We need a standard-size, all-metal digital servo for people who have outgrown hobby ones: builders of large unmanned aircraft, small steering gear, valve drives and robot joints. Most of them will work every day for years, holding near one position and twitching round it. Our customers keep wearing servos out that way. We expect to sell about 1,500 a year. It's a premium product, so cost matters less than torque and life, but it isn't a blank cheque.

It runs on 12 V, with up to 5 A available, through the standard three-way servo plug, and takes the usual position pulse. I want 50 kgf cm (4.9 N m) at stall, 60 degrees in 0.15 s unloaded, and 90 degrees each way. It should hold 5 kg on a 20 mm horn (1 N m) all day and move against that load a quarter of the time. Play at the horn should stay under 1 degree. If a linkage on that 20 mm horn jams at full pull, the shaft must still turn smoothly afterwards. It will see rain and dust, but not immersion.

It has to drop into the standard 41 x 21 mm cut-out and bolt down with four M4 screws on 49 x 10 mm. It may go no more than 33 mm below the panel's top face. Existing linkages need the standard 25-tooth, 5.9 mm spline with an M3 screw, 4.5 mm of it free, its end 16.2 mm above that face. Keep it under 100 g. We're a small precision firm with CNC mills and lathes, gear cutting, grinding, sheet work and an assembly room. Outside we have foundries, moulders, heat treaters, platers, board houses and the usual catalogue suppliers.

---

## What 4.9 N m means inside a 20 mm case

The cut-out allows a body of 40 x 20 mm. Everything follows from that width.

- **Stall.** An output wheel that fits the width has a pitch radius of about 8 mm, so its teeth carry about 600 N.
- **Jammed horn.** 4.9 N m / 0.02 m = 245 N, sideways on the shaft above the case.
- **Holding.** 5 kg x 9.81 x 0.02 m = 1 N m, without limit, so the motor's heat must leave through the case.
- **Life.** Constant small movements in one place wear brushes and resistive tracks, so I use neither.

## Choosing the layout

The largest motor that leaves a useful wall is 17 mm across. In a 17.05 mm seat it has 1.47 mm of aluminium on each side, and 0.77 mm under the cooling grooves and 0.67 mm in the lower spigot. A brushless motor of 17 x 17 mm gives 29 mN m at stall and 18,500 rpm at 12 V. The speed target then asks for a ratio of about 270.

| Question | Chosen | Alternative | Why it loses |
|---|---|---|---|
| Number of meshes | Four | Three | The width limits the last mesh to 3.3:1. The other two would need 9.1:1 each: 8 teeth against 73 of module 0.3, a wheel of about 22 mm in a 20 mm case |
| Second gear's axis | Above the motor pinion, on a bridging post | Its own line, 9 mm to the other side of the first gear | That line falls at x = −8, inside the output shaft |
| Position feedback | Magnet and angle chip | Potentiometer | Its track wears where the servo dithers |
| Mounting lugs | On the gear cover | On the middle case | The upper output bearing's load would cross a joint before reaching the panel |
| Case | Milled from bar | Die cast | Three dies for 1,500 sets a year, and the bearing and motor seats still need machining |

The motor stands upright at one end. The output shaft is at the other, with the sensor board under it and the main board under both. The gears fill the space above a deck.

## Four meshes on three shaft lines

| Mesh | Teeth | Module | Centres, mm |
|---|---|---|---|
| Motor to first gear | 8:52 | 0.3 | 9 |
| First to second | 13:47 | 0.3 | 9 |
| Second to third | 10:35 | 0.4 | 9 |
| Third to output | 10:33 | 0.5 | 10.75 |

The ratio is 6.5 x 3.615 x 3.5 x 3.3 = 271. Speed is 18,500 rpm / 271 = 68 rpm, or 409 degrees/s. Torque is 0.029 x 271 x 0.74 = 5.8 N m at an assumed 74% efficiency, and still 4.9 N m at 62%. The current limit is trimmed on a test stand to 4.9 N m.

The first and third gears share a 2.5 mm pin and turn independently. The second is a bell that drops over the post, with 0.3 mm of room round it. The post is open on one side, so the first wheel reaches the motor pinion inside it.

Each compound gear is two pieces. A pinion cut in one piece with its wheel would need a run-out gap for the hob, and there is no height for one. Instead the pinion's teeth run its full length, are turned down at one end and key into a matching hole in the wheel. The teeth carry the torque; a light press keeps the wheel on its shoulder.

All gears are 16MnCr5, case-hardened. I estimate 2,350 MPa on the last mesh's flanks at stall and 870 MPa at its pinion's root. The root suits a short stall, not running: case-hardened teeth stand about 2,000 MPa there for a few loads. Their flanks stand about 2,400, too close for an estimate. The load's spread across the teeth must be worked out, and the last mesh widened if it fails.

## The output shaft and its two bearings

The tooth force is 4.9 / 0.00825 = 594 N tangential, or 594 / cos 25° = 655 N in all. It acts 8.95 mm above the middle of the lower bearing, in a span of 17.45 mm.

- Upper bearing, a solid bronze bush of 6 x 13 x 3.5: 655 x 8.95 / 17.45 = 336 N.
- Lower bearing, a ball bearing of 4 x 13 x 5: the remaining 319 N, 0.66 of its 485 N static rating.

A jammed 20 mm horn, pulling the worst way, adds 245 x 23.85 / 17.45 = 335 N to the upper bearing. That makes 671 N, 1.5 times the 440 N static rating of a ball bearing of this size, so its balls could dent their races. The spline's height is fixed from above, so a thicker bearing would push the whole gear stack down. The brief leaves 3.2 mm for a taller case, but I keep the servo short. The bush has no balls: it bears 671 / (6 x 3.5) = 32 MPa in such a jam, and drawn CuSn8 yields above 200 MPa. The lower bearing is worst off when the horn pulls the opposite way: it then takes 319 + 245 x 6.4 / 17.45 = 409 N, 0.84 of its rating.

The bush costs some torque and play. At an assumed friction of 0.1 it takes 671 x 0.1 x 0.003 = 0.2 N m in a jam, which leaves 5.6 of the 5.8 N m. Its 0.02 mm of running play adds 0.02 x 8.95 / 17.45 / 8.25 = 0.0012 rad at the last mesh and 0.02 x 23.85 / 17.45 / 20 = 0.0014 rad at a 20 mm horn, 0.15 degrees together. Its friction, wear and added play must be tested, and the shaft must turn smoothly after a jam at full pull.

Where it carries torque, the shaft is weakest at the spline's undercut, 5.2 mm outside and 3 mm inside. Its shear stress at stall is 16 x 4,900 x 5.2 / (π x (5.2⁴ − 3⁴)) = 200 MPa. The groove's notch raises that by about a third, still under the 340 MPa or so at which the steel's core yields in shear. Fatigue from repeated stalls is still to be worked out.

There is no end stop. The sensor reads all round and the controller sets the 90 degrees each way.

## Getting heat out and keeping rain out

Holding 1 N m needs 1 / (271 x 0.74) = 5 mN m from the motor, about a sixth of its stall torque. I estimate 2.5 W of heat while holding and up to 11 W while moving against that load, when the bush's friction adds 4% to the torque. The motor's close seat passes it to the middle case. Five grooves, 0.7 mm deep, add about 2 x 0.7 x 115 x 5 = 800 mm² to a band of 2,000 mm². A stall is cut back to the rated current after 2 s, and a thermistor in the winding stops the drive at 110 °C.

Each case joint has an O-ring of 0.7 mm cord. Both rings slide on over 20-degree lead-ins so that the edge doesn't cut them. Smaller rings seal the shaft and the eight case screws. A rubber grommet fills the lead's notch.

## Boards and lead

The main board lies under the motor, whose nine pins solder straight into it. The sensor board stands 7 mm above it on spacers, joined by a header, directly under the magnet. The only loose wires inside are the short ends of the lead. The flat three-core lead leaves low on the end wall. The grommet makes the body 41.5 mm long there, so the servo tilts into the 41 mm cut-out lead end first.

## How each piece is made at 1,500 a year

| Pieces | Material | Process | What it asks of the shape |
|---|---|---|---|
| Gear cover, middle case, bottom cover | Aluminium 6061-T6 | Milled from two sides, tumbled, anodised | Rounded inner corners, no undercuts except the outside grooves |
| Gear post | Aluminium 7075-T6 | Turned, then milled | Round about one axis, with a side window |
| Wheels, pinions, output gear | 16MnCr5 | Turned, hobbed, the spline shaped and the wheels' toothed holes broached, hardened; all but the motor pinion ground | Free ends for the hob, an undercut for the shaper |
| Magnet carrier | Brass C360 | Turned | Round |
| Upper bush | Bronze CuSn8 | Turned, reamed | Round |
| Boards | FR4 | Etched, reflowed | Flat outlines |
| Insulating sheet | PET | Die-cut | Flat |
| Grommet | NBR | Moulded | Lead slot formed by a sliding pin |

Motor, lower bearing, dowel pins, magnet, O-rings, screws, spacers, header and plug are bought. The three pinions that run on pins have bores too small for our grinder, so they are lapped by hand after hardening.

## Building it from the deck outwards

1. Press the lower bearing and long pin into the deck. Fit the lower case seal.
2. Join motor, boards and lead into one module in a jig. Put it in from below and fit the two board screws.
3. Lower the first gear, then the post. Its two screws also hold the motor.
4. Add the second gear, the output gear and last the third, whose wheel overlaps both. Grease.
5. Fit the upper seal and the cover with its shaft ring and greased bush. Close the bottom.

Gears are reached through four screws. The motor comes out only with both boards, after the third and second gears are lifted off its screws.

## Verdict against the brief

| Target | Verdict |
|---|---|
| 4.9 N m stall | To be tested; 5.6 N m calculated before trimming, with a jammed horn's load on the bush; the last mesh's flanks remain open |
| 60 degrees in 0.15 s | To be tested; 0.147 s at the motor's full speed, which leaves only 0.003 s for starting and stopping. Rotor inertia and gear drag must be worked out first; if they take more, the ratio must come down |
| 90 degrees each way | Met, set by the controller |
| Hold 1 N m all day; move against it a quarter of the time | To be tested; I estimate three tenths of the time |
| Play under 1 degree | To be tested; estimated 0.5, or 0.85 with all running plays |
| Smooth after a jam on a 20 mm horn | To be tested; at worst the upper bush bears 32 MPa and the lower bearing 0.84 of its static rating |
| Years of daily work | To be tested; the gears run on plain greased pins and the output shaft in a plain greased bush |
| Rain and dust | To be tested |
| Cut-out and screws | Met: 40 x 20 mm body, 41.5 mm over the grommet, which is tilted in (to be tried on panels thicker than 2 mm); 5 mm slotted holes on 49 x 10 mm |
| 33 mm below the panel | Met, 29.8 mm |
| Spline and its height | Met: 25 teeth, 5.9 mm, M3, 4.5 mm free, end at 16.2 mm |
| 12 V, 5 A, standard plug and pulse | Not shown for current: the motor alone can take 5 A at stall and the boards add to it, so the controller must limit the sum; the plug takes 3 A continuously and 5 A only as a peak. Pulse response to be tested |
| Under 100 g | To be weighed; estimated 90 g, and about 3 g more for the lead's cores |
| Premium cost | Not costed, which must be done before release; hand lapping is the step to watch |

design.py (build123d, millimetres) builds the pieces and their assembly, and ends with product, the parts list, where each made piece names the folder of its shop programs. Its other words: bodies: what moves as one, the first standing still; joins: how the copies of a body hold; joints: a tree, each at 0 in the pose drawn; flexible: thin and springy; couples: gears, screws, belts and cables; cables: drawn only; order: each copy with the way it comes from, and how far; show: about six seconds of the product at work; in_place: wound, tied or threaded where it sits; yearly: how many are made in a year; spec: the ratings, loads, sizes and flows of such a product; drives: what moves each axis; tools: tool points with their payload. Part 1 of 2:

FILE: design.py
import math
from collections import namedtuple

from build123d import *


# Shaft lines, on the long middle plane
OUTPUT_X = -9.75
CENTRE_X = 1  # first and third gear
MOTOR_X = 10  # motor and second gear

# Case
LENGTH, WIDTH, CORNER_R = 40, 20, 2
LOWER_JOINT, UPPER_JOINT, SEAL_GAP = 8.7, 26.1, 0.35
SEAL_CORD, SEAL_CHAMFER = 0.7, 0.55  # a chamfer in each cover's rim shuts its O-ring into a triangular gland, 20% squeezed
SPIGOT_INSET, SPIGOT_R, SPIGOT_PLAY = 0.8, 1.5, 0.03  # the middle case enters both covers
SPIGOT_BOTTOM, SPIGOT_TOP = 7.1, 27.7
SEAL_LEAD_IN, SEAL_LEAD_ANGLE = 0.45, 20  # each O-ring slides onto its spigot over a taper to ISO 3601-2, its edges rounded by tumbling
LEAD_IN = 0.3
SCREW_X, SCREW_Y, SCREW_D, SCREW_CLEAR = 17.6, 7.6, 2, 2.2
SCREW_THREAD = 6.6
SCREW_SEAL_CORD, SCREW_SEAL_D, SCREW_SEAL_DEPTH = 0.5, 3.2, 0.4  # an O-ring under each head
GROOVES, GROOVE_WIDTH, GROOVE_DEPTH, GROOVE_CORNER_R = 5, 1.4, 0.7, 2.3
GROOVE_PITCH = (UPPER_JOINT - LOWER_JOINT) / (GROOVES + 1)
GROOVE_LEVELS = [LOWER_JOINT + GROOVE_PITCH * (k + 1) for k in range(GROOVES)]

# Gear cover, outside; the lugs take M4 screws round the standard 41 x 21 servo cut-out
COVER_BOTTOM = UPPER_JOINT + SEAL_GAP / 2
COVER_TOP, COVER_CHAMFER = 39.7, 0.5
LUG_SPAN, LUG_BOTTOM, LUG_TOP, LUG_R, LUG_CHAMFER = 54.5, 29.8, 32.3, 1.5, 0.2
LUG_HOLE, LUG_PITCH_X, LUG_PITCH_Y, LUG_SLOT = 5, 49, 10, 2.5
LUG_CHAMFER_START = 22.3
RECESS_FLOOR, RECESS_R, RECESS_BLEND, RECESS_CHAMFER = 36, 2.7, 0.8, 0.2
NOTCHES, NOTCH_PITCH, NOTCH_WIDTH, NOTCH_FLOOR = 6, 5, 3.2, 39.1
NOTCH_FIRST_TIP, NOTCH_GROWTH = 8, 0.76
PAD_TOP, PAD_END_X, PAD_END_R, PAD_CHAMFER, PAD_CHAMFER_START = 41.1, 13, 2.8, 0.4, -5.2
BOSS_D, BOSS_TOP, SHAFT_HOLE = 13, 41.5, 6.3

# Gear cover, inside
CHAMBER_R, CHAMBER_TOP = 8.9, 35.1
POCKET_R, POCKET_TOP, PIN_HOLE_TOP = 7.4, 35.7, 40.3  # the holes take the pins at their greatest length
CHANNEL_R, CHANNEL_WIDTH, CHANNEL_START, CHANNEL_TOP = 5, 4.6, -1, 38.3  # lightens the roof, round the rib that holds the pins
SHAFT_SEAL_CORD, SHAFT_SEAL_GROOVE, SHAFT_SEAL_HEIGHT = 0.7, 7.2, 0.9

# Middle case, inside
DECK, DECK_R, DECK_UNDERSIDE = 22.4, 8.2, 21.2
WELL_R, WELL_FLOOR, CARRIER_HOLE = 8.6, 25.5, 5
BAY_START, BAY_END, BAY_WIDTH, BAY_BEVEL, BAY_R, BAY_TOP = -18.4, 0.6, 16.8, 4.2, 3.2, 12
RELIEF_WIDTH, RELIEF_STEP_X, RELIEF_TOP = 8.4, -7.6, 16.2
LIGHTENING_X, LIGHTENING_Y, LIGHTENING_D = -0.8, 5.5, 5
SMALL_SCREW_D, SMALL_SCREW_CLEAR, SMALL_SCREW_SINK = 1.6, 1.8, 3.6
BOARD_SCREW_X, BOARD_SCREW_Y, BOARD_SCREW_THREAD = -10.4, 6.2, 3.6

# Bottom cover
BOTTOM_RIM = LOWER_JOINT - SEAL_GAP / 2
FOOT_RECESS_DEPTH, FOOT_RECESS_R, FOOT_CHAMFER = 2.1, 3.3, 0.3
TRAY_R, TRAY_LEDGE, TRAY_FLOOR = 8.7, 2.8, 0.9
SUMP_LENGTH, SUMP_WIDTH, SUMP_BEVEL, SUMP_R = 35, 16.4, 6.3, 2.6
SHEET_THICKNESS, SHEET_GAP = 0.2, 0.3
CABLE_NOTCH_WIDTH, CABLE_NOTCH_FLOOR = 5.6, 3.4  # so low that the servo tilts into its cut-out, lead first
CABLE_WALL, FLANGE_POCKET_LENGTH, FLANGE_POCKET_WIDTH = 1.5, 6, 11.6

# Motor
MOTOR_D, MOTOR_LENGTH, MOTOR_SEAT = 17, 17, 17.05
MOTOR_FRONT_D, MOTOR_FRONT, MOTOR_FRONT_PLAY = 13.4, 2.8, 0.2
MOTOR_NOSE_D, MOTOR_NOSE, MOTOR_SHAFT_D, MOTOR_SHAFT = 4, 0.8, 1.2, 2.7
MOTOR_FLAT, MOTOR_BOND_PLAY = 0.5, 0.03  # the flat's distance from the axis
MOTOR_ROTOR_D, MOTOR_END_WALL, MOTOR_AIR_GAP = 7, 2.8, 0.2
MOTOR_SCREW_Y, MOTOR_SCREW_DEPTH = 5.3, 3.1
MOTOR_PIN_LENGTH, PHASE_PIN_D, PHASE_COLLAR_D, PHASE_COLLAR, SIGNAL_PIN_D = 2.2, 0.8, 1.4, 0.2, 0.4
PHASE_PINS = [(1, y) for y in (-5.2, 0, 5.2)]
SIGNAL_PINS = [(5, 1.27 * (k - 2.5)) for k in range(6)]  # three Hall switches, their supply, and a thermistor in the winding

# Gear train, 271 : 1
Gear = namedtuple("Gear", "module teeth shift addendum thinning angle", defaults=(1, 0.01, 25))  # the pinions are topped, to leave a land
MOTOR_PINION, FIRST_WHEEL = Gear(0.3, 8, 0.55, 0.8), Gear(0.3, 52, -0.55, thinning=0.06)  # runs free wherever the motor stands in its seat
FIRST_PINION, SECOND_WHEEL = Gear(0.3, 13, 0.8, 0.8), Gear(0.3, 47, -0.8, thinning=0.03)  # runs free wherever the gear post stands in its seat
SECOND_PINION, THIRD_WHEEL = Gear(0.4, 10, 0.7, 0.8), Gear(0.4, 35, -0.7)
THIRD_PINION, OUTPUT_WHEEL = Gear(0.5, 10, 0.7, 0.8), Gear(0.5, 33, -0.7)
MOTOR_PINION_FACE, FIRST_FACE, SECOND_FACE, THIRD_FACE, OUTPUT_FACE = 1.6, 1.1, 1.6, 3.4, 5.9
FIRST_STUB, SECOND_STUB, THIRD_STUB = 4.4, 4.6, 5.8  # the pinion's teeth, turned down, key into its wheel
FIRST_PILOT, SECOND_PILOT, THIRD_PILOT = 3.7, 3.7, 4.6
PRESS, LIGHT_PRESS, SLIP, TOOTH_CHAMFER, BORE_CHAMFER = 0.02, 0.01, 0.01, 0.1, 0.1
FIRST_Z, SECOND_Z, THIRD_Z, OUTPUT_Z, TRAIN_TOP = 22.6, 23.9, 25.7, 25.9, 35.4
BELL_D, BELL_BORE, BELL_CEILING, BELL_TOP, BELL_CHAMFER = 8.6, 7, 28.5, 31.7, 0.8
LONG_PIN_D, LONG_PIN, SHORT_PIN_D, SHORT_PIN, PIN_TOP = 2.5, 20, 2, 14, 39.7  # both stand on the floors of their seats
LONG_PIN_PILOT, REAMER_RUN_OUT = 2.2, 0.5
PIN_PLAY, END_FLOAT, THRUST_D = 0.02, 0.1, 3.4  # the gears run on the pins, between thrust bosses
POST_FLANGE_D, POST_FLANGE, POST_D, POST_BOSS = 15, 1.3, 6.4, 0.3
POST_SPIGOT_D, POST_SPIGOT, POST_PLAY = 6.4, 1, 0.02
POST_CHAMBER_D, POST_CHAMBER_TOP, FIRST_WHEEL_ROOM, POST_WINDOW_TOP = 4.5, 24.4, 8.2, 23.9

# Output shaft; the end is the standard 25-tooth 5.9 mm servo horn spline with an M3 thread
SPLINE_TEETH, SPLINE_D, SPLINE_ROOT, SPLINE_LAND = 25, 5.9, 5.3, 0.15
SPLINE_TOP, SPLINE_CHAMFER = 46, 0.3
UNDERCUT_Z, UNDERCUT_D, UNDERCUT_R = 40.8, 5.2, 0.5  # the spline's cutter runs out into it, inside the boss
HORN_SCREW_D, HORN_THREAD = 3, 7
UPPER_BEARING, UPPER_BEARING_Z = (6, 13, 3.5), 35.6  # bore, outside, width; a solid bush, as a jammed horn would overload balls
LOWER_BEARING, BEARING_RELIEF_D, BEARING_RELIEF = (4, 13, 5), 11.2, 0.2  # each seat's shoulder touches the outer ring, or the bush's rim, only
STUB_END, NECK_D, HUB_D, HUB_FILLET = 17.2, 5.2, 6.8, 0.4
WHEEL_RECESS_D, WHEEL_RECESS_WIDTH, WHEEL_RECESS, WHEEL_RECESS_R = 12, 3, 3.3, 0.5  # lightens the wheel from below

# Angle sensor; a brass carrier, pressed into the output shaft, keeps the magnet off the steel
MAGNET_D, MAGNET_HEIGHT, MAGNET_PLAY, MAGNET_SUNK = 3, 2, 0.05, 1.7
CARRIER_HEAD_D, CARRIER_HEAD, CARRIER_SHANK_D, CARRIER_SHANK, CARRIER_SEAT = 3.9, 3.2, 2, 2.2, 2.8

# Boards
BOARD_THICKNESS, BOARD_GAP, MAIN_BOARD_START, SPACER_D = 1, 0.4, -16.6, 3.2
MAIN_BOARD_TOP = DECK_UNDERSIDE - MOTOR_LENGTH - PHASE_COLLAR
MAIN_BOARD_Z, SENSOR_BOARD_Z = MAIN_BOARD_TOP - BOARD_THICKNESS, BAY_TOP - BOARD_THICKNESS
HEADER_X, HEADER_PITCH, HEADER_COLUMNS, HEADER_PIN, HEADER_TAIL = -2.1, 1.27, 7, 0.4, 2
HEADER_BAR_WIDTH, HEADER_BAR, HEADER_MATING = 3.4, 2.5, 3
SOCKET_WIDTH, SOCKET_LENGTH, SOCKET_HEIGHT, SOCKET_DEPTH = 3.1, 9.3, 4.4, 3.6
HEADER_PINS = [(i * HEADER_PITCH / 2, (k - (HEADER_COLUMNS - 1) / 2) * HEADER_PITCH) for k in range(HEADER_COLUMNS) for i in (-1, 1)]
SIGNAL_HOLE, HEADER_HOLE, POWER_HOLE = 0.6, 0.75, 1  # the header's square pins measure 0.57 across their corners
LEAD_PAD_X, LEAD_PAD_PITCH = -12.7, 2.2

# Lead; the plug is the standard three-way servo plug at 2.54 pitch
WIRE_D, LEAD_Z = 1.3, 4.9
GROMMET_FLANGE, GROMMET_LIP, GROMMET_HEIGHT, GROMMET_R, GROMMET_HOOK = 1.5, 1.5, 4, 0.6, 1.2
GROMMET_NOSE, GROMMET_NOSE_ROOT, GROMMET_NOSE_TIP, GROMMET_SQUEEZE, LEAD_GRIP = 1.5, (7.2, 3.4), (5.8, 2.8), 0.4, 0.2
PLUG_LENGTH, PLUG_WIDTH, PLUG_THICKNESS, PLUG_PITCH = 14, 7.9, 2.6, 2.54
PLUG_AT, PLUG_HEADING = (-45.6, 9.2), 42
TIE_AT, TIE_HEADING, TIE_WIDTH, TIE_THICKNESS, TIE_TAIL = (-53.4, 0.3), 46, 3.2, 0.2, 1.6
BUNDLE_Z, BUNDLE_PITCH = 2.25, 1.5

# Ratings: degrees each way, N m at stall and lasting, degrees a second
TRAVEL, STALL_NM, RATED_NM, SPEED = 90, 4.9, 1, 410

UP = (Align.CENTER, Align.CENTER, Align.MIN)
DOWN = (Align.CENTER, Align.CENTER, Align.MAX)
CORNERS = [(i * SCREW_X, j * SCREW_Y) for i in (-1, 1) for j in (-1, 1)]
LUG_HOLES = [(i * LUG_PITCH_X / 2, j * LUG_PITCH_Y / 2) for i in (-1, 1) for j in (-1, 1)]
NOTCH_TIPS = [((k - (NOTCHES - 1) / 2) * NOTCH_PITCH, NOTCH_FIRST_TIP - k * NOTCH_GROWTH) for k in range(NOTCHES)]
MOTOR_SCREWS = [(MOTOR_X, j * MOTOR_SCREW_Y) for j in (-1, 1)]
BOARD_SCREWS = [(BOARD_SCREW_X, j * BOARD_SCREW_Y) for j in (-1, 1)]
LIGHTENING_HOLES = [(LIGHTENING_X, j * LIGHTENING_Y) for j in (-1, 1)]
LEAD_PADS = [(LEAD_PAD_X, j * LEAD_PAD_PITCH) for j in (-1, 0, 1)]
PINS = [(CENTRE_X, LONG_PIN_D), (MOTOR_X, SHORT_PIN_D)]
LONG_BORE, SHORT_BORE, THRUST_TOP = LONG_PIN_D + PIN_PLAY, SHORT_PIN_D + PIN_PLAY, TRAIN_TOP + END_FLOAT
LOWER_BEARING_Z, UPPER_BEARING_TOP = DECK - LOWER_BEARING[2], UPPER_BEARING_Z + UPPER_BEARING[2]
STUB_D, JOURNAL_D, HUB_TOP = LOWER_BEARING[0] - SLIP, UPPER_BEARING[0] - SLIP, UPPER_BEARING_Z - END_FLOAT
MOTOR_SEAT_TOP, CARRIER_Z = DECK_UNDERSIDE - MOTOR_FRONT + MOTOR_FRONT_PLAY, STUB_END - CARRIER_HEAD
BAND_BOTTOM, BAND_TOP = LOWER_JOINT + SEAL_GAP / 2, UPPER_JOINT - SEAL_GAP / 2
SEAL_SEAT = (SEAL_GAP + SEAL_CHAMFER + SPIGOT_PLAY) * (1 - math.sqrt(0.5))  # from the middle of the cord to each side of its gland
SEAL_LEAD_INSET = SEAL_LEAD_IN * math.tan(math.radians(SEAL_LEAD_ANGLE))


def polar(radius, degrees):
    return radius * math.cos(math.radians(degrees)), radius * math.sin(math.radians(degrees))


def tip_d(gear):
    return gear.module * (gear.teeth + 2 * gear.addendum + 2 * gear.shift)


def root_d(gear):
    return gear.module * (gear.teeth - 2.5 + 2 * gear.shift)


def flank(gear, root, tip):
    """One flank of the tooth on +X, as (radius, degrees) from root to tip: radial up to the base circle, then an involute."""
    angle, pitch_r = math.radians(gear.angle), gear.module * gear.teeth / 2
    base_r = pitch_r * math.cos(angle)
    thickness = gear.module * (math.pi / 2 + 2 * gear.shift * math.tan(angle)) - gear.thinning
    at_base = thickness / (2 * pitch_r) + math.tan(angle) - angle
    first, last = (math.sqrt(max((d / 2 / base_r) ** 2 - 1, 0)) for d in (root, tip))
    rolls = [math.sqrt(first**2 + (last**2 - first**2) * k / 4) for k in range(5)]
    curve = [(base_r * math.hypot(1, t), math.degrees(at_base - t + math.atan(t))) for t in rolls]
    return [(root / 2, curve[0][1])] * (root / 2 < base_r) + curve


def toothed(gear, root=None, tip=None):
    """The outline of a spur gear, with a tooth on +X."""
    points, pitch, edges = flank(gear, root or root_d(gear), tip or tip_d(gear)), 360 / gear.teeth, []
    for k in range(gear.teeth):
        for side in (-1, 1):
            line = [Vector(polar(r, k * pitch + side * a)) for r, a in points]
            edges += [Edge.make_spline(line[-5:])] + [Edge.make_line(*line[:2]) for _ in line[5:]]
        for (r, a), middle, span in ((points[-1], 0, points[-1][1]), (points[0], pitch / 2, pitch / 2 - points[0][1])):
            edges.append(Edge.make_three_point_arc(*(polar(r, k * pitch + middle + s * span) for s in (-1, 0, 1))))
    face = Face(Wire(edges))
    return face if face.normal_at().Z > 0 else -face


def star(pinion, pilot, stub):
    """The hole of a wheel: its pinion's turned-down teeth, less the interference."""
    return toothed(pinion._replace(thinning=pinion.thinning + LIGHT_PRESS / 2), pilot, stub - LIGHT_PRESS)


def spline_points():
    """Straight flanks between equal lands at tip and root."""
    pitch, points = 360 / SPLINE_TEETH, []
    for k in range(2 * SPLINE_TEETH):
        d = SPLINE_ROOT if k % 2 else SPLINE_D
        points += [polar(d / 2, k * pitch / 2 + side * math.degrees(SPLINE_LAND / d)) for side in (-1, 1)]
    return points


def meshed(driver, turned, follower, way):
    """How far the follower stands turned when the driver, which sees it in direction way, stands at turned."""
    return way + 180 - 180 / follower.teeth - (turned - way) * driver.teeth / follower.teeth


def level(z):
    return Plane.XY.offset(z)


def case_outline(inset=0, radius=CORNER_R):
    with BuildSketch(mode=Mode.PRIVATE) as outline:
        RectangleRounded(LENGTH - 2 * inset, WIDTH - 2 * inset, radius)
    return outline.sketch


def socket_outline():
    return case_outline(SPIGOT_INSET - SPIGOT_PLAY, SPIGOT_R + SPIGOT_PLAY)


def stadium(radius, start=OUTPUT_X):
    """Round-ended, from a shaft line to the motor's."""
    with BuildSketch(mode=Mode.PRIVATE) as outline:
        with Locations(((start + MOTOR_X) / 2, 0)):
            SlotCenterToCenter(MOTOR_X - start, 2 * radius)
    return outline.sketch


def recessed_outline(radius):
    """The case's outline with room for a screw head taken out of each corner."""
    with BuildSketch(mode=Mode.PRIVATE) as outline:
        Rectangle(LENGTH, WIDTH)
        with GridLocations(2 * (SCREW_X + radius), 2 * (SCREW_Y + radius), 2, 2):
            RectangleRounded(4 * radius, 4 * radius, radius, mode=Mode.SUBTRACT)
        fillet([v for v in outline.vertices() if abs(v.X) > LENGTH / 2 - 0.01 or abs(v.Y) > WIDTH / 2 - 0.01], RECESS_BLEND)
    return outline.sketch


def lug_outline():
    with BuildSketch(mode=Mode.PRIVATE) as outline:
        RectangleRounded(LUG_SPAN, WIDTH, LUG_R)
        with Locations(*LUG_HOLES):
            Circle(LUG_HOLE / 2, mode=Mode.SUBTRACT)
        with GridLocations(LUG_SPAN, LUG_PITCH_Y, 2, 2):
            Rectangle(LUG_SPAN - LUG_PITCH_X, LUG_SLOT, mode=Mode.SUBTRACT)
    return outline.sketch


def pad_outline():
    tangent = math.degrees(math.acos((BOSS_D / 2 - PAD_END_R) / (PAD_END_X - OUTPUT_X)))
    on = lambda x, radius, degrees: Vector(x, 0) + Vector(polar(radius, degrees))
    with BuildSketch(mode=Mode.PRIVATE) as outline:
        with BuildLine():
            wide = ThreePointArc(*(on(OUTPUT_X, BOSS_D / 2, a) for a in (tangent, 180, -tangent)))
            narrow = ThreePointArc(*(on(PAD_END_X, PAD_END_R, a) for a in (-tangent, 0, tangent)))
            Line(wide @ 1, narrow @ 0)
            Line(narrow @ 1, wide @ 0)
        make_face()
    return outline.sketch


def channel_outline():
    with BuildSketch(mode=Mode.PRIVATE) as outline:
        with BuildLine(mode=Mode.PRIVATE) as path:
            bend = CenterArc((MOTOR_X, 0), CHANNEL_R, -90, 180)
            Line((CHANNEL_START, -CHANNEL_R), bend @ 0)
            Line(bend @ 1, (CHANNEL_START, CHANNEL_R))
        SlotArc(path.wire(), CHANNEL_WIDTH)
    return outline.sketch


def inset_bevel(bevel, inset):
    return bevel - inset * (2 - math.sqrt(2))


def bay_outline(inset=0):
    """The electronics bay, bevelled past the two case screws."""
    x0, x1, y = BAY_START + inset, BAY_END - inset, BAY_WIDTH / 2 - inset
    bevel = inset_bevel(BAY_BEVEL, inset)
    with BuildSketch(mode=Mode.PRIVATE) as outline:
        Polygon((x1, -y), (x1, y), (x0 + bevel, y), (x0, y - bevel), (x0, bevel - y), (x0 + bevel, -y), align=None)
        fillet(outline.vertices(), BAY_R - inset)
    return outline.sketch


def relief_outline():
    """Room over the sensor board for the magnet, the angle chip and the header's tails."""
    with BuildSketch(mode=Mode.PRIVATE) as outline:
        with Locations(((BAY_START + BAY_END) / 2, 0)):
            RectangleRounded(BAY_END - BAY_START, RELIEF_WIDTH, BAY_R)
        with Locations(((RELIEF_STEP_X + BAY_END) / 2, 0)):
            RectangleRounded(BAY_END - RELIEF_STEP_X, BAY_WIDTH, BAY_R)
    return outline.sketch


def sump_outline(inset=0):
    """Room under the main board; its bevels leave a ledge over each screw head."""
    with BuildSketch(mode=Mode.PRIVATE) as outline:
        Rectangle(SUMP_LENGTH - 2 * inset, SUMP_WIDTH - 2 * inset)
        chamfer(outline.vertices(), inset_bevel(SUMP_BEVEL, inset))
        fillet(outline.vertices(), SUMP_R - inset)
    return outline.sketch


def flange_pocket_outline():
    """A flat seat for the grommet's flange, at the end of the tray."""
    with BuildSketch(mode=Mode.PRIVATE) as outline:
        with Locations((CABLE_WALL - LENGTH / 2, 0)):
            RectangleRounded(FLANGE_POCKET_LENGTH, FLANGE_POCKET_WIDTH, SPIGOT_R, align=(Align.MIN, Align.CENTER))
    return outline.sketch


def main_board_outline():
    with BuildSketch(mode=Mode.PRIVATE) as outline:
        add(stadium(TRAY_R - BOARD_GAP))
        split(bisect_by=Plane.YZ.offset(MAIN_BOARD_START))
    return outline.sketch


def sensor_board_outline():
    return bay_outline(BOARD_GAP)


def flatted_shaft(play=0):
    """The section of the motor shaft's end, with its flat toward +X."""
    with BuildSketch(mode=Mode.PRIVATE) as outline:
        Circle((MOTOR_SHAFT_D + play) / 2)
        split(bisect_by=Plane.YZ.offset(MOTOR_FLAT + play / 2), keep=Keep.BOTTOM)
    return outline.sketch


def lead_slot():
    with BuildSketch(mode=Mode.PRIVATE) as outline:
        SlotOverall(3 * WIRE_D - LEAD_GRIP, WIRE_D - LEAD_GRIP)
    return outline.sketch


def top_edges(part):
    return part.edges().group_by(Axis.Z)[-1]


def bottom_edges(part):
    return part.edges().group_by(Axis.Z)[0]


def rim_edges(cover, end):
    """The inner edges of the lowest (end 0) or highest (-1) face."""
    return cover.faces().sort_by(Axis.Z)[end].inner_wires()[0].edges()


def lead_in(x, z, d, way, size=LEAD_IN):
    """The chamfer at the mouth of a bore that opens up (way 1) or down (-1) at height z."""
    return Solid.make_cone(d / 2 + size, d / 2 - size, 2 * size, Plane((x, 0, z), z_dir=(0, 0, -way)))


def make_gear_cover():
    with BuildPart() as cover:
        extrude(level(RECESS_FLOOR) * recessed_outline(RECESS_R), COVER_TOP - RECESS_FLOOR)
        chamfer(top_edges(cover), COVER_CHAMFER)
        # body, with its corners chamfered under the screw heads
        with BuildPart() as body:
            extrude(level(COVER_BOTTOM) * case_outline(), RECESS_FLOOR - COVER_BOTTOM)
            chamfer(top_edges(body), RECESS_CHAMFER)
            with Locations((0, 0, RECESS_FLOOR)):
                Box(LENGTH - 2 * CORNER_R, WIDTH, RECESS_CHAMFER, align=DOWN)
                Box(LENGTH, WIDTH - 2 * CORNER_R, RECESS_CHAMFER, align=DOWN)
        # lugs
        with BuildPart() as lugs:
            with BuildSketch(level(LUG_BOTTOM)):
                RectangleRounded(LUG_SPAN, WIDTH, LUG_R)
            extrude(amount=LUG_TOP - LUG_BOTTOM)
            chamfer(top_edges(lugs), LUG_CHAMFER)
            with Locations((0, 0, LUG_BOTTOM)):
                Box(2 * LUG_CHAMFER_START, WIDTH, LUG_TOP - LUG_BOTTOM, align=UP)
            with Locations(*[(x, y, LUG_TOP) for x, y in LUG_HOLES]):
                CounterSinkHole(LUG_HOLE / 2, LUG_HOLE / 2 + LUG_CHAMFER, counter_sink_angle=90)
            extrude(level(LUG_BOTTOM) * lug_outline(), LUG_TOP - LUG_BOTTOM, mode=Mode.INTERSECT)
        # notches along both edges
        with BuildSketch(level(NOTCH_FLOOR)):
            with Locations(*[(x, side * (tip + WIDTH / 4)) for x, tip in NOTCH_TIPS for side in (-1, 1)]):
                SlotOverall(WIDTH / 2, NOTCH_WIDTH, rotation=90)
        extrude(amount=COVER_TOP - NOTCH_FLOOR, mode=Mode.SUBTRACT)
        # tapered pad and round boss
        with BuildPart() as pad:
            extrude(level(COVER_TOP) * pad_outline(), PAD_TOP - COVER_TOP)
            square = split(pad.part, Plane.YZ.offset(PAD_CHAMFER_START), Keep.BOTTOM, mode=Mode.PRIVATE)
            chamfer(top_edges(pad), PAD_CHAMFER)
            add(square)
            with Locations((OUTPUT_X, 0, PAD_TOP)):
                Cylinder(BOSS_D / 2, BOSS_TOP - PAD_TOP, align=UP)
        # socket for the middle case, and the gear chamber
        extrude(level(COVER_BOTTOM) * socket_outline(), SPIGOT_TOP - COVER_BOTTOM, mode=Mode.SUBTRACT)
        chamfer(rim_edges(cover, 0), SEAL_CHAMFER)
        extrude(level(SPIGOT_TOP) * stadium(CHAMBER_R), CHAMBER_TOP - SPIGOT_TOP, mode=Mode.SUBTRACT)
        # pocket of the third wheel and the second pinion, with a thrust boss round each pin
        extrude(level(CHAMBER_TOP) * stadium(POCKET_R, CENTRE_X), POCKET_TOP - CHAMBER_TOP, mode=Mode.SUBTRACT)
        extrude(level(CHAMBER_TOP) * channel_outline(), CHANNEL_TOP - CHAMBER_TOP, dir=(0, 0, 1), mode=Mode.SUBTRACT)
        for x, d in PINS:
            with Locations((x, 0, THRUST_TOP)):
                Cylinder(THRUST_D / 2, POCKET_TOP - THRUST_TOP, align=UP)
                Cylinder((d + SLIP) / 2, PIN_HOLE_TOP - THRUST_TOP, align=UP, mode=Mode.SUBTRACT)
            add(lead_in(x, THRUST_TOP, d + SLIP, -1, LEAD_IN / 2), mode=Mode.SUBTRACT)
        # bearing seat, its relief, seal groove and shaft hole
        with Locations((OUTPUT_X, 0, CHAMBER_TOP)):
            for d, more in ((UPPER_BEARING[1] - LIGHT_PRESS, 0), (BEARING_RELIEF_D, BEARING_RELIEF), (SHAFT_SEAL_GROOVE, SHAFT_SEAL_HEIGHT)):
                Cylinder(d / 2, UPPER_BEARING_TOP + more - CHAMBER_TOP, align=UP, mode=Mode.SUBTRACT)
            Cylinder(SHAFT_HOLE / 2, BOSS_TOP - CHAMBER_TOP, align=UP, mode=Mode.SUBTRACT)
        add(lead_in(OUTPUT_X, CHAMBER_TOP, UPPER_BEARING[1], -1), mode=Mode.SUBTRACT)
        with Locations(*[(x, y, RECESS_FLOOR) for x, y in CORNERS]):
            CounterBoreHole(SCREW_CLEAR / 2, SCREW_SEAL_D / 2, SCREW_SEAL_DEPTH)
    return cover.part


def make_middle_case():
    with BuildPart() as case:
        extrude(level(SPIGOT_BOTTOM) * case_outline(SPIGOT_INSET, SPIGOT_R), SPIGOT_TOP - SPIGOT_BOTTOM)
        # lead-ins of the case seals
        for end in (0, -1):
            face = case.faces().sort_by(Axis.Z)[end]
            chamfer(face.edges(), SEAL_LEAD_INSET, SEAL_LEAD_IN, reference=face)
        # finned band
        extrude(level(BAND_BOTTOM) * case_outline(), BAND_TOP - BAND_BOTTOM)
        for z in GROOVE_LEVELS:
            with BuildSketch(level(z)):
                Rectangle(LENGTH, WIDTH)
                add(case_outline(GROOVE_DEPTH, GROOVE_CORNER_R), mode=Mode.SUBTRACT)
            extrude(amount=GROOVE_WIDTH / 2, both=True, mode=Mode.SUBTRACT)
        # deck, wider round the output wheel
        extrude(level(DECK) * stadium(DECK_R), SPIGOT_TOP - DECK, mode=Mode.SUBTRACT)
        with Locations((OUTPUT_X, 0, WELL_FLOOR)):
            Cylinder(WELL_R, SPIGOT_TOP - WELL_FLOOR, align=UP, mode=Mode.SUBTRACT)
        # thrust boss and seat of the long pin
        with Locations((CENTRE_X, 0, FIRST_Z)):
            Cylinder(THRUST_D / 2, FIRST_Z - DECK, align=DOWN)
            Hole((LONG_PIN_D - LIGHT_PRESS) / 2, FIRST_Z - PIN_TOP + LONG_PIN)
            Hole(LONG_PIN_PILOT / 2, FIRST_Z - PIN_TOP + LONG_PIN + REAMER_RUN_OUT)
        # seat of the lower bearing, and its relief
        with Locations((OUTPUT_X, 0, DECK)):
            Hole((LOWER_BEARING[1] - LIGHT_PRESS) / 2, LOWER_BEARING[2])
            Hole(BEARING_RELIEF_D / 2, LOWER_BEARING[2] + BEARING_RELIEF)
        # motor seat and electronics bay, from below
        with Locations((MOTOR_X, 0, SPIGOT_BOTTOM)):
            for d, top in ((MOTOR_SEAT, MOTOR_SEAT_TOP), (MOTOR_FRONT_D + MOTOR_FRONT_PLAY, DECK_UNDERSIDE)):
                Cylinder(d / 2, top - SPIGOT_BOTTOM, align=UP, mode=Mode.SUBTRACT)
        extrude(level(SPIGOT_BOTTOM) * bay_outline(), BAY_TOP - SPIGOT_BOTTOM, mode=Mode.SUBTRACT)
        extrude(level(BAY_TOP) * relief_outline(), RELIEF_TOP - BAY_TOP, mode=Mode.SUBTRACT)
        with Locations(*[(x, y, SPIGOT_BOTTOM) for x, y in LIGHTENING_HOLES]):
            Cylinder(LIGHTENING_D / 2, DECK_UNDERSIDE - SPIGOT_BOTTOM, align=UP, mode=Mode.SUBTRACT)
        # holes through the deck
        for d, places in ((CARRIER_HOLE, [(OUTPUT_X, 0)]), (POST_SPIGOT_D, [(MOTOR_X, 0)]), (SMALL_SCREW_CLEAR, MOTOR_SCREWS)):
            with Locations(*[(x, y, DECK) for x, y in places]):
                Hole(d / 2)
        add([lead_in(MOTOR_X, SPIGOT_BOTTOM, MOTOR_SEAT, -1), lead_in(MOTOR_X, DECK, POST_SPIGOT_D, 1), lead_in(OUTPUT_X, DECK, LOWER_BEARING[1], 1),
             lead_in(CENTRE_X, FIRST_Z, LONG_PIN_D, 1, LEAD_IN / 2)], mode=Mode.SUBTRACT)
        # tapped holes
        with Locations(*[(x, y, BAY_TOP) for x, y in BOARD_SCREWS]):
            Cylinder(SMALL_SCREW_D / 2, BOARD_SCREW_THREAD, align=UP, mode=Mode.SUBTRACT)
        for z, align in ((SPIGOT_BOTTOM, UP), (SPIGOT_TOP, DOWN)):
            with Locations(*[(x, y, z) for x, y in CORNERS]):
                Cylinder(SCREW_D / 2, SCREW_THREAD, align=align, mode=Mode.SUBTRACT)
    return case.part


def make_bottom_cover():
    with BuildPart() as cover:
        extrude(recessed_outline(FOOT_RECESS_R), FOOT_RECESS_DEPTH)
        chamfer(bottom_edges(cover), FOOT_CHAMFER)
        extrude(level(FOOT_RECESS_DEPTH) * case_outline(), BOTTOM_RIM - FOOT_RECESS_DEPTH)
        extrude(level(SPIGOT_BOTTOM) * socket_outline(), BOTTOM_RIM - SPIGOT_BOTTOM, mode=Mode.SUBTRACT)
        chamfer(rim_edges(cover, -1), SEAL_CHAMFER)
        extrude(level(TRAY_LEDGE) * stadium(TRAY_R), SPIGOT_BOTTOM - TRAY_LEDGE, mode=Mode.SUBTRACT)
        extrude(level(TRAY_FLOOR) * sump_outline(), TRAY_LEDGE - TRAY_FLOOR, mode=Mode.SUBTRACT)
        # seat and notch of the grommet
        extrude(level(TRAY_LEDGE) * flange_pocket_outline(), SPIGOT_BOTTOM - TRAY_LEDGE, mode=Mode.SUBTRACT)
        with Locations((-LENGTH / 2, 0, BOTTOM_RIM)):
            Box(2 * CABLE_WALL, CABLE_NOTCH_WIDTH, BOTTOM_RIM - CABLE_NOTCH_FLOOR, align=DOWN, mode=Mode.SUBTRACT)
        with Locations(*[(x, y, FOOT_RECESS_DEPTH) for x, y in CORNERS]):
            Hole(SCREW_CLEAR / 2)
            Cylinder(SCREW_SEAL_D / 2, SCREW_SEAL_DEPTH, align=UP, mode=Mode.SUBTRACT)
    return cover.part


def make_gear_post():
    """Bridges the motor pinion and carries the short pin; open toward the first wheel."""
    with BuildPart() as post:
        Cylinder(POST_SPIGOT_D / 2 - POST_PLAY / 2, POST_SPIGOT, align=DOWN)
        chamfer(bottom_edges(post), LEAD_IN)
        Cylinder(POST_FLANGE_D / 2, POST_FLANGE, align=UP)
        Cylinder(POST_D / 2, BELL_CEILING - POST_BOSS - DECK, align=UP)
        chamfer(top_edges(post), LEAD_IN)
        with Locations((0, 0, BELL_CEILING - DECK)):
            Cylinder(THRUST_D / 2, POST_BOSS, align=DOWN)
            Hole((SHORT_PIN_D - LIGHT_PRESS) / 2, BELL_CEILING - PIN_TOP + SHORT_PIN)
        add(lead_in(0, BELL_CEILING - DECK, SHORT_PIN_D, 1, LEAD_IN / 2), mode=Mode.SUBTRACT)
        with Locations((0, 0, -POST_SPIGOT)):
            Cylinder(POST_CHAMBER_D / 2, POST_CHAMBER_TOP - DECK + POST_SPIGOT, align=UP, mode=Mode.SUBTRACT)
        with Locations((CENTRE_X - MOTOR_X, 0, -POST_SPIGOT)):
            Cylinder(FIRST_WHEEL_ROOM, POST_WINDOW_TOP - DECK + POST_SPIGOT, align=UP, mode=Mode.SUBTRACT)
        with Locations(*[(0, y, POST_FLANGE) for x, y in MOTOR_SCREWS]):
            CounterSinkHole(SMALL_SCREW_CLEAR / 2, SMALL_SCREW_SINK / 2, counter_sink_angle=90)
    return post.part


def pinion(gear, face, bore=0, stub_d=0, stub=0):
    """Teeth from z = 0 up, turned down at the top to the stub that enters the wheel."""
    with BuildPart() as part:
        Cylinder(tip_d(gear) / 2, face, align=UP)
        chamfer(bottom_edges(part), TOOTH_CHAMFER)
        if stub:
            Cylinder(stub_d / 2, face + stub, align=UP)
        chamfer(top_edges(part), TOOTH_CHAMFER)
        extrude(toothed(gear, tip=tip_d(gear) + 2 * TOOTH_CHAMFER * gear.module), face + stub, mode=Mode.INTERSECT)
        if bore:
            Hole(bore / 2)
            chamfer([e for e in part.edges().filter_by(GeomType.CIRCLE) if math.isclose(e.radius, bore / 2)], BORE_CHAMFER)
    return part.part


def flat_wheel(gear, face, hole):
    with BuildPart() as part:
        extrude(toothed(gear), face)
        extrude(hole, face, mode=Mode.SUBTRACT)
    return part.part


def make_motor_pinion():
    with BuildPart() as part:
        add(pinion(MOTOR_PINION, MOTOR_PINION_FACE))
        extrude(flatted_shaft(MOTOR_BOND_PLAY), MOTOR_PINION_FACE, mode=Mode.SUBTRACT)
    return part.part


def make_first_pinion():
    return pinion(FIRST_PINION, THIRD_Z - FIRST_Z - FIRST_FACE, LONG_BORE, FIRST_STUB, FIRST_FACE)


def make_second_pinion():
    return pinion(SECOND_PINION, TRAIN_TOP - BELL_TOP, SHORT_BORE, SECOND_STUB, BELL_TOP - BELL_CEILING)


def make_third_pinion():
    return pinion(THIRD_PINION, TRAIN_TOP - THIRD_Z - THIRD_FACE, LONG_BORE, THIRD_STUB, THIRD_FACE)


def make_first_wheel():
    return flat_wheel(FIRST_WHEEL, FIRST_FACE, star(FIRST_PINION, FIRST_PILOT, FIRST_STUB))


def make_second_wheel():
    """A bell that covers the gear post."""
    with BuildPart() as wheel:
        Cylinder(BELL_D / 2, BELL_TOP - SECOND_Z, align=UP)
        chamfer(top_edges(wheel), BELL_CHAMFER)
        extrude(toothed(SECOND_WHEEL), SECOND_FACE)
        Cylinder(BELL_BORE / 2, BELL_CEILING - SECOND_Z, align=UP, mode=Mode.SUBTRACT)
        extrude(star(SECOND_PINION, SECOND_PILOT, SECOND_STUB), BELL_TOP - SECOND_Z, mode=Mode.SUBTRACT)
    return wheel.part


def make_third_wheel():
    return flat_wheel(THIRD_WHEEL, THIRD_FACE, star(THIRD_PINION, THIRD_PILOT, THIRD_STUB))


def make_output_gear():
    """z = 0 is the end of the stub that runs in the lower bearing."""
    neck, teeth, hub, undercut, top = (z - STUB_END for z in (DECK, OUTPUT_Z, HUB_TOP, UNDERCUT_Z, SPLINE_TOP))
    with BuildPart() as gear:
        # spline
        with Locations((0, 0, undercut)):
            Cylinder(JOURNAL_D / 2, top - undercut, align=UP)
        chamfer(top_edges(gear), SPLINE_CHAMFER)
        with BuildSketch():
            Polygon(*spline_points(), align=None)
        extrude(amount=top, mode=Mode.INTERSECT)
        # stub, neck, hub and journal
        for d, start, end in ((STUB_D, 0, neck), (NECK_D, neck, teeth), (HUB_D, teeth, hub), (JOURNAL_D, hub, undercut)):
            with Locations((0, 0, start)):
                Cylinder(d / 2, end - start, align=UP)
        chamfer(bottom_edges(gear), LEAD_IN)
        with Locations((0, 0, undercut)):
            Torus(UNDERCUT_D / 2 + UNDERCUT_R, UNDERCUT_R, mode=Mode.SUBTRACT)
        # wheel
        extrude(level(teeth) * toothed(OUTPUT_WHEEL), OUTPUT_FACE)
        for d, z in ((NECK_D, teeth), (HUB_D, teeth + OUTPUT_FACE)):
            fillet([e for e in gear.edges().filter_by(GeomType.CIRCLE) if math.isclose(e.radius, d / 2) and math.isclose(e.center().Z, z)], HUB_FILLET)
        with BuildSketch(Plane.XZ):
            with Locations((WHEEL_RECESS_D / 2, teeth)):
                RectangleRounded(WHEEL_RECESS_WIDTH, 2 * WHEEL_RECESS, WHEEL_RECESS_R, align=(Align.MAX, Align.CENTER))
        revolve(axis=Axis.Z, mode=Mode.SUBTRACT)
        # seat of the magnet carrier, thread of the horn screw
        Cylinder(CARRIER_SHANK_D / 2, CARRIER_SEAT, align=UP, mode=Mode.SUBTRACT)
        add(lead_in(0, 0, CARRIER_SHANK_D, -1, LEAD_IN / 2), mode=Mode.SUBTRACT)
        with Locations((0, 0, top)):
            Cylinder(HORN_SCREW_D / 2, HORN_THREAD, align=DOWN, mode=Mode.SUBTRACT)
    return gear.part


def make_magnet_carrier():
    """Its head passes through the lower bearing."""
    with BuildPart() as carrier:
        Cylinder((CARRIER_SHANK_D + PRESS) / 2, CARRIER_HEAD + CARRIER_SHANK, align=UP)
        Cylinder(CARRIER_HEAD_D / 2, CARRIER_HEAD, align=UP)
        chamfer(top_edges(carrier) + bottom_edges(carrier), LEAD_IN / 2)
        Cylinder((MAGNET_D + MAGNET_PLAY) / 2, MAGNET_SUNK, align=UP, mode=Mode.SUBTRACT)
    return carrier.part


def make_upper_bush():
    """The output shaft's journal runs in it; its lower face takes the hub's thrust."""
    with BuildPart() as bush:
        Cylinder(UPPER_BEARING[1] / 2, UPPER_BEARING[2], align=UP)
        Hole((JOURNAL_D + PIN_PLAY) / 2)
        chamfer(bush.edges().filter_by(GeomType.CIRCLE), BORE_CHAMFER)
    return bush.part


def make_main_board():
    with BuildPart() as board:
        extrude(main_board_outline(), BOARD_THICKNESS)
        with Locations(*LEAD_PADS, *[(MOTOR_X + x, y) for x, y in PHASE_PINS]):
            Hole(POWER_HOLE / 2)
        with Locations(*[(HEADER_X + x, y) for x, y in HEADER_PINS], *[(MOTOR_X + x, y) for x, y in SIGNAL_PINS]):
            Hole(SIGNAL_HOLE / 2)
        with Locations(*BOARD_SCREWS):
            Hole(SMALL_SCREW_CLEAR / 2)
    return board.part


def make_sensor_board():
    with BuildPart() as board:
        extrude(sensor_board_outline(), BOARD_THICKNESS)
        with Locations(*BOARD_SCREWS):
            Hole(SMALL_SCREW_CLEAR / 2)
        with Locations(*[(HEADER_X + x, y) for x, y in HEADER_PINS]):
            Hole(HEADER_HOLE / 2)
    return board.part


def make_insulating_sheet():
    with BuildPart() as sheet:
        extrude(sump_outline(SHEET_GAP), SHEET_THICKNESS)
    return sheet.part


def make_grommet():
    """Fills the notch of the bottom cover and hooks round the spigot; x = 0 is the wall's outside and z = 0 the middle of the lead.
    The lead is bonded into its slot, so that a pull ends at the flange."""
    floor, spigot, rim, hook = (z - LEAD_Z for z in (CABLE_NOTCH_FLOOR - GROMMET_SQUEEZE / 2, SPIGOT_BOTTOM + GROMMET_SQUEEZE / 2, BOTTOM_RIM, SPIGOT_BOTTOM + GROMMET_HOOK))
    back = CABLE_WALL + GROMMET_FLANGE
    with BuildPart() as grommet:
        with BuildSketch(Plane.XZ):
            Polygon((0, floor), (back, floor), (back, hook), (CABLE_WALL, hook), (CABLE_WALL, spigot), (SPIGOT_INSET, spigot), (SPIGOT_INSET, rim), (0, rim), align=None)
        extrude(amount=(CABLE_NOTCH_WIDTH + GROMMET_SQUEEZE) / 2, both=True)
        with BuildSketch(Plane.YZ.offset(CABLE_WALL)):
            RectangleRounded(CABLE_NOTCH_WIDTH + 2 * GROMMET_LIP, GROMMET_HEIGHT, GROMMET_R)
        extrude(amount=GROMMET_FLANGE)
        for x, size in ((0, GROMMET_NOSE_ROOT), (-GROMMET_NOSE, GROMMET_NOSE_TIP)):
            with BuildSketch(Plane.YZ.offset(x)):
                RectangleRounded(*size, GROMMET_R)
        loft()
        extrude(Plane.YZ * lead_slot(), LENGTH / 4, both=True, mode=Mode.SUBTRACT)
    return grommet.part


# Bought parts


def make_motor_can():
    with BuildPart() as can:
        with Locations((0, 0, -MOTOR_FRONT)):
            Cylinder(MOTOR_D / 2, MOTOR_LENGTH - MOTOR_FRONT, align=DOWN)
        chamfer(can.edges().filter_by(GeomType.CIRCLE), LEAD_IN)
        Cylinder(MOTOR_FRONT_D / 2, MOTOR_FRONT, align=DOWN)
        chamfer(top_edges(can), LEAD_IN)
        Cylinder(MOTOR_NOSE_D / 2, MOTOR_NOSE, align=UP)
        with Locations((0, 0, -MOTOR_LENGTH / 2)):
            Cylinder(MOTOR_ROTOR_D / 2 + MOTOR_AIR_GAP, MOTOR_LENGTH - 2 * MOTOR_END_WALL, mode=Mode.SUBTRACT)
        Hole(MOTOR_SHAFT_D / 2 + PRESS)
        with Locations(*[(0, y) for x, y in MOTOR_SCREWS]):
            Cylinder(SMALL_SCREW_D / 2, MOTOR_SCREW_DEPTH, align=DOWN, mode=Mode.SUBTRACT)
        # terminal pins; the collars of the three phase pins stand on the main board
        for d, length, pins in ((PHASE_PIN_D, MOTOR_PIN_LENGTH, PHASE_PINS), (PHASE_COLLAR_D, PHASE_COLLAR, PHASE_PINS), (SIGNAL_PIN_D, MOTOR_PIN_LENGTH, SIGNAL_PINS)):
            with Locations(*[(x, y, -MOTOR_LENGTH) for x, y in pins]):
                Cylinder(d / 2, length, align=DOWN)
    return can.part


def make_motor_rotor():
    shoulder = MOTOR_SHAFT - MOTOR_PINION_FACE
    with BuildPart() as rotor:
        with Locations((0, 0, shoulder)):
            Cylinder(MOTOR_SHAFT_D / 2, shoulder + MOTOR_LENGTH, align=DOWN)
        extrude(level(shoulder) * flatted_shaft(), MOTOR_PINION_FACE)
        chamfer(top_edges(rotor), BORE_CHAMFER / 2)
        with Locations((0, 0, -MOTOR_LENGTH / 2)):
            Cylinder(MOTOR_ROTOR_D / 2, MOTOR_LENGTH - 2 * MOTOR_END_WALL - END_FLOAT)
    return rotor.part


def bearing_ring(size, inner):
    bore, outside, width = size
    section = (outside - bore) / 2
    race, rim = bore / 2 + 0.27 * section, outside / 2 - 0.27 * section
    with BuildPart() as ring:
        Cylinder(race if inner else outside / 2, width, align=UP)
        if not inner:
            chamfer(ring.edges().filter_by(GeomType.CIRCLE), TOOTH_CHAMFER)
            for z in (0, width):
                with Locations((0, 0, z)):
                    Cylinder(rim, LEAD_IN, mode=Mode.SUBTRACT)
        Hole(bore / 2 if inner else race + PRESS)
    return ring.part


def make_lower_bearing_inner():
    return bearing_ring(LOWER_BEARING, True)


def make_lower_bearing_outer():
    return bearing_ring(LOWER_BEARING, False)


def dowel(d, length):
    with BuildPart() as pin:
        Cylinder(d / 2, length, align=UP)
        chamfer(pin.edges().filter_by(GeomType.CIRCLE), LEAD_IN / 2)
    return pin.part


def make_long_pin():
    return dowel(LONG_PIN_D, LONG_PIN)


def make_short_pin():
    return dowel(SHORT_PIN_D, SHORT_PIN)


def make_magnet():
    with BuildPart() as magnet:
        Cylinder(MAGNET_D / 2, MAGNET_HEIGHT, align=UP)
        chamfer(magnet.edges().filter_by(GeomType.CIRCLE), LEAD_IN / 2)
    return magnet.part


def make_board_spacer():
    with BuildPart() as spacer:
        Cylinder(SPACER_D / 2, SENSOR_BOARD_Z - MAIN_BOARD_TOP, align=UP)
        Hole(SMALL_SCREW_CLEAR / 2)
    return spacer.part


def make_shaft_seal():
    with BuildPart() as ring:
        Torus((UPPER_BEARING[0] + SHAFT_SEAL_CORD) / 2, SHAFT_SEAL_CORD / 2)
    return ring.part


def make_screw_seal():
    with BuildPart() as ring:
        Torus((SCREW_D + SCREW_SEAL_CORD) / 2, SCREW_SEAL_CORD / 2)
    return ring.part


def make_case_seal():
    """An O-ring, stretched round a spigot of the middle case."""
    with BuildPart() as ring:
        with BuildSketch(Plane.YZ):
            with Locations((WIDTH / 2 - SPIGOT_INSET + SEAL_SEAT, 0)):
                Circle(SEAL_CORD / 2)
        sweep(path=case_outline(SPIGOT_INSET - SEAL_SEAT, SPIGOT_R + SEAL_SEAT).wire())
    return ring.part


def socket_screw(length, head_d=3.8, head=2, key=1.5):
    with BuildPart() as screw:
        Cylinder(head_d / 2, head, align=UP)
        fillet(top_edges(screw), head / 10)
        Cylinder(SCREW_D / 2, length, align=DOWN)
        chamfer(bottom_edges(screw), SCREW_D / 10)
        with BuildSketch(level(head)):
            RegularPolygon(key / 2, 6, major_radius=False)
        extrude(amount=-0.55 * head, mode=Mode.SUBTRACT)
    return screw.part


def cross_recess(d, z):
    with BuildPart(mode=Mode.PRIVATE) as recess:
        for plane in (Plane.XZ, Plane.YZ):
            with BuildSketch(plane):
                Polygon((-0.55 * d, z), (-0.15 * d, z - 0.55 * d), (0.15 * d, z - 0.55 * d), (0.55 * d, z), align=None)
            extrude(amount=0.12 * d, both=True)
    return recess.part


def pan_screw(d, length, head_d, head):
    with BuildPart() as screw:
        Cylinder(head_d / 2, head, align=UP)
        fillet(top_edges(screw), 0.4 * head)
        Cylinder(d / 2, length, align=DOWN)
        chamfer(bottom_edges(screw), d / 10)
        add(cross_recess(d, head), mode=Mode.SUBTRACT)
    return screw.part


def make_cover_screw():
    return socket_screw(14)


def make_bottom_screw():
    return socket_screw(10)


def make_horn_screw():
    return pan_screw(HORN_SCREW_D, 6, 5.6, 2.4)


def make_board_screw():
    return pan_screw(SMALL_SCREW_D, 12, 3.2, 1.3)


def make_motor_screw(length=5, head_d=3):
    with BuildPart() as screw:
        Cone(SMALL_SCREW_D / 2, SMALL_SCREW_SINK / 2, (SMALL_SCREW_SINK - SMALL_SCREW_D) / 2, align=DOWN)
        Cylinder(head_d / 2, length, align=DOWN, mode=Mode.INTERSECT)
        Cylinder(SMALL_SCREW_D / 2, length, align=DOWN)
        chamfer(bottom_edges(screw), SMALL_SCREW_D / 10)
        add(cross_recess(SMALL_SCREW_D, 0), mode=Mode.SUBTRACT)
    return screw.part


def make_header():
    """A bar on fourteen square pins; z = 0 is the top of the bar."""
    with BuildPart() as header:
        with Locations(*[(x, y, HEADER_TAIL) for x, y in HEADER_PINS]):
            Box(HEADER_PIN, HEADER_PIN, HEADER_TAIL + HEADER_BAR + HEADER_MATING, align=DOWN)
        Box(HEADER_BAR_WIDTH, HEADER_COLUMNS * HEADER_PITCH, HEADER_BAR, align=DOWN)
    return header.part


def make_header_socket():
    with BuildPart() as socket:
        Box(SOCKET_WIDTH, SOCKET_LENGTH, SOCKET_HEIGHT, align=UP)
        with Locations(*HEADER_PINS):
            Box(HEADER_PIN, HEADER_PIN / 2, HEADER_TAIL, align=DOWN)
        with Locations(*[(x, y, SOCKET_HEIGHT) for x, y in HEADER_PINS]):
            Box(HEADER_PIN, HEADER_PIN, SOCKET_DEPTH, align=DOWN, mode=Mode.SUBTRACT)
    return socket.part

def make_plug():
    """Stands on edge; the wires enter at x = 0. Two bevels key it."""
    contacts = [(0, PLUG_WIDTH / 2 + k * PLUG_PITCH) for k in (-1, 0, 1)]
    with BuildPart() as plug:
        Box(PLUG_LENGTH, PLUG_THICKNESS, PLUG_WIDTH, align=(Align.MIN, Align.CENTER, Align.MIN))
        chamfer(plug.edges().filter_by(Axis.X).group_by(Axis.Y)[-1], 0.6)
        for x, size, depth in ((0, 1.5, 3), (PLUG_LENGTH, 0.9, -6)):
            with BuildSketch(Plane.YZ.offset(x)):
                with Locations(*contacts):
                    Rectangle(size, size)
            extrude(amount=depth, mode=Mode.SUBTRACT)
        with Locations(*[(0.6 * PLUG_LENGTH, -PLUG_THICKNESS / 2, z) for y, z in contacts]):
            Box(2.5, 0.6, 1.4, mode=Mode.SUBTRACT)  # windows of the contacts' lances
    return plug.part


def make_tie():
    """Wound once round the four strands of the coiled lead, along x."""
    across, high = 3 * BUNDLE_PITCH + WIRE_D + 2 * TIE_THICKNESS, 3 * WIRE_D + TIE_THICKNESS
    with BuildPart() as tie:
        with BuildSketch(Plane.YZ):
            RectangleRounded(across + 2 * TIE_THICKNESS, high + 2 * TIE_THICKNESS, WIRE_D / 2 + TIE_THICKNESS)
            with Locations((across / 2, high / 2 - WIRE_D / 2)):
                Rectangle(TIE_TAIL, 2 * TIE_THICKNESS, rotation=20, align=(Align.MIN, Align.CENTER))
            RectangleRounded(across, high, WIRE_D / 2, mode=Mode.SUBTRACT)
        extrude(amount=TIE_WIDTH / 2, both=True)
    return tie.part


def core(k):
    """The way of one core of the flat lead, from its pad to the plug: k is 1 for the signal, 0 for plus and -1 for ground."""
    def point(x, y, heading, z=BUNDLE_Z, roll=90, dive=0, spread=WIRE_D):
        aside, up = polar(k * spread, roll)
        dx, dy = polar(aside, heading + 90)
        ahead, down = polar(1, dive)
        return ["case", [x + dx, y + dy, z + up], [*polar(ahead, heading), -down]]

    def tied(strand, heading):
        dx, dy = polar((strand - 1.5) * BUNDLE_PITCH, TIE_HEADING + 90)
        return point(TIE_AT[0] + dx, TIE_AT[1] + dy, heading)

    out, back = TIE_HEADING + 180, TIE_HEADING
    return [
        point(LEAD_PAD_X, 0, 180, MAIN_BOARD_TOP + WIRE_D / 2, 0, spread=LEAD_PAD_PITCH),  # the stripped end is bent down into its hole
        point(CABLE_WALL + GROMMET_FLANGE - LENGTH / 2, 0, 180, LEAD_Z, 0),
        point(-LENGTH / 2 - GROMMET_NOSE, 0, 180, LEAD_Z, 0),
        point(-30, 5.4, 158, 2.8, 60, 20),
        point(-42, 3.5, 195, 3.6, 80),
        tied(0, out),
        point(-60.4, -11.6, 228),
        point(-67.2, -12.8, 138),
        point(-66.4, -5.8, 48),
        tied(3, back),
        point(-50.4, 14, 70),
        point(-44, 22.6, 20),
        point(-33, 20, 305),
        point(-36.5, 10.6, 205),
        point(-46.4, 4.9, 212),
        tied(1, out),
        point(-61.4, -10.6, 228),
        point(-66.2, -11.8, 138),
        point(-65.4, -6.8, 48),
        tied(2, back),
        point(*PLUG_AT, PLUG_HEADING, PLUG_WIDTH / 2, spread=PLUG_PITCH),
    ]


THIRD_TURN = meshed(OUTPUT_WHEEL, 0, THIRD_PINION, 0)
SECOND_TURN = meshed(THIRD_WHEEL, THIRD_TURN, SECOND_PINION, 0)
FIRST_TURN = meshed(SECOND_WHEEL, SECOND_TURN, FIRST_PINION, 180)
MOTOR_TURN = meshed(FIRST_WHEEL, FIRST_TURN, MOTOR_PINION, 0)


def at(x, z, turn=0, y=0, flipped=False):
    return Pos(x, y, z) * Rot(0, 0, turn) * Rot(180 * flipped, 0, 0)


if __name__ == "__main__":
    case_seal, screw_seal, board_spacer = make_case_seal(), make_screw_seal(), make_board_spacer()
    cover_screw, bottom_screw, motor_screw, board_screw = make_cover_screw(), make_bottom_screw(), make_motor_screw(), make_board_screw()
    assembly = Compound(children=[
        Location() * make_middle_case(),  # Middle case-1
        Location() * make_gear_cover(),  # Gear cover-1
        Location() * make_bottom_cover(),  # Bottom cover-1
        *[at(0, z) * case_seal for z in (BAND_BOTTOM - SEAL_SEAT, BAND_TOP + SEAL_SEAT)],  # Case seal
        *[at(x, RECESS_FLOOR, y=y) * cover_screw for x, y in CORNERS],  # Cover screw
        *[at(x, FOOT_RECESS_DEPTH, y=y, flipped=True) * bottom_screw for x, y in CORNERS],  # Bottom screw
        *[at(x, z, y=y) * screw_seal for z in (RECESS_FLOOR - SCREW_SEAL_DEPTH / 2, FOOT_RECESS_DEPTH + SCREW_SEAL_DEPTH / 2) for x, y in CORNERS],  # Screw seal
        at(MOTOR_X, DECK_UNDERSIDE) * make_motor_can(),  # Motor can-1
        at(MOTOR_X, DECK_UNDERSIDE, MOTOR_TURN) * make_motor_rotor(),  # Motor rotor-1
        at(MOTOR_X, DECK_UNDERSIDE + MOTOR_SHAFT - MOTOR_PINION_FACE, MOTOR_TURN) * make_motor_pinion(),  # Motor pinion-1
        at(MOTOR_X, DECK) * make_gear_post(),  # Gear post-1
        *[at(x, DECK + POST_FLANGE, y=y) * motor_screw for x, y in MOTOR_SCREWS],  # Motor screw
        at(CENTRE_X, PIN_TOP - LONG_PIN) * make_long_pin(),  # Long pin-1
        at(MOTOR_X, PIN_TOP - SHORT_PIN) * make_short_pin(),  # Short pin-1
        at(CENTRE_X, FIRST_Z, FIRST_TURN) * make_first_wheel(),  # First wheel-1
        at(CENTRE_X, THIRD_Z, FIRST_TURN, flipped=True) * make_first_pinion(),  # First pinion-1
        at(MOTOR_X, SECOND_Z, SECOND_TURN) * make_second_wheel(),  # Second wheel-1
        at(MOTOR_X, TRAIN_TOP, SECOND_TURN, flipped=True) * make_second_pinion(),  # Second pinion-1
        at(CENTRE_X, TRAIN_TOP - THIRD_FACE, THIRD_TURN) * make_third_wheel(),  # Third wheel-1
        at(CENTRE_X, THIRD_Z, THIRD_TURN) * make_third_pinion(),  # Third pinion-1
        at(OUTPUT_X, STUB_END) * make_output_gear(),  # Output gear-1
        at(OUTPUT_X, LOWER_BEARING_Z) * make_lower_bearing_inner(),  # Lower bearing inner-1
        at(OUTPUT_X, LOWER_BEARING_Z) * make_lower_bearing_outer(),  # Lower bearing outer-1
        at(OUTPUT_X, UPPER_BEARING_Z) * make_upper_bush(),  # Upper bush-1
        at(OUTPUT_X, UPPER_BEARING_TOP + SHAFT_SEAL_HEIGHT / 2) * make_shaft_seal(),  # Shaft seal-1
        at(OUTPUT_X, SPLINE_TOP, 15) * make_horn_screw(),  # Horn screw-1
        at(OUTPUT_X, CARRIER_Z) * make_magnet_carrier(),  # Magnet carrier-1
        at(OUTPUT_X, CARRIER_Z + MAGNET_SUNK - MAGNET_HEIGHT) * make_magnet(),  # Magnet-1
        at(0, SENSOR_BOARD_Z) * make_sensor_board(),  # Sensor board-1
        *[at(x, MAIN_BOARD_TOP, y=y) * board_spacer for x, y in BOARD_SCREWS],  # Board spacer
        *[at(x, MAIN_BOARD_Z, y=y, flipped=True) * board_screw for x, y in BOARD_SCREWS],  # Board screw
        at(HEADER_X, SENSOR_BOARD_Z) * make_header(),  # Header-1
        at(HEADER_X, MAIN_BOARD_TOP) * make_header_socket(),  # Header socket-1
        at(0, MAIN_BOARD_Z) * make_main_board(),  # Main board-1
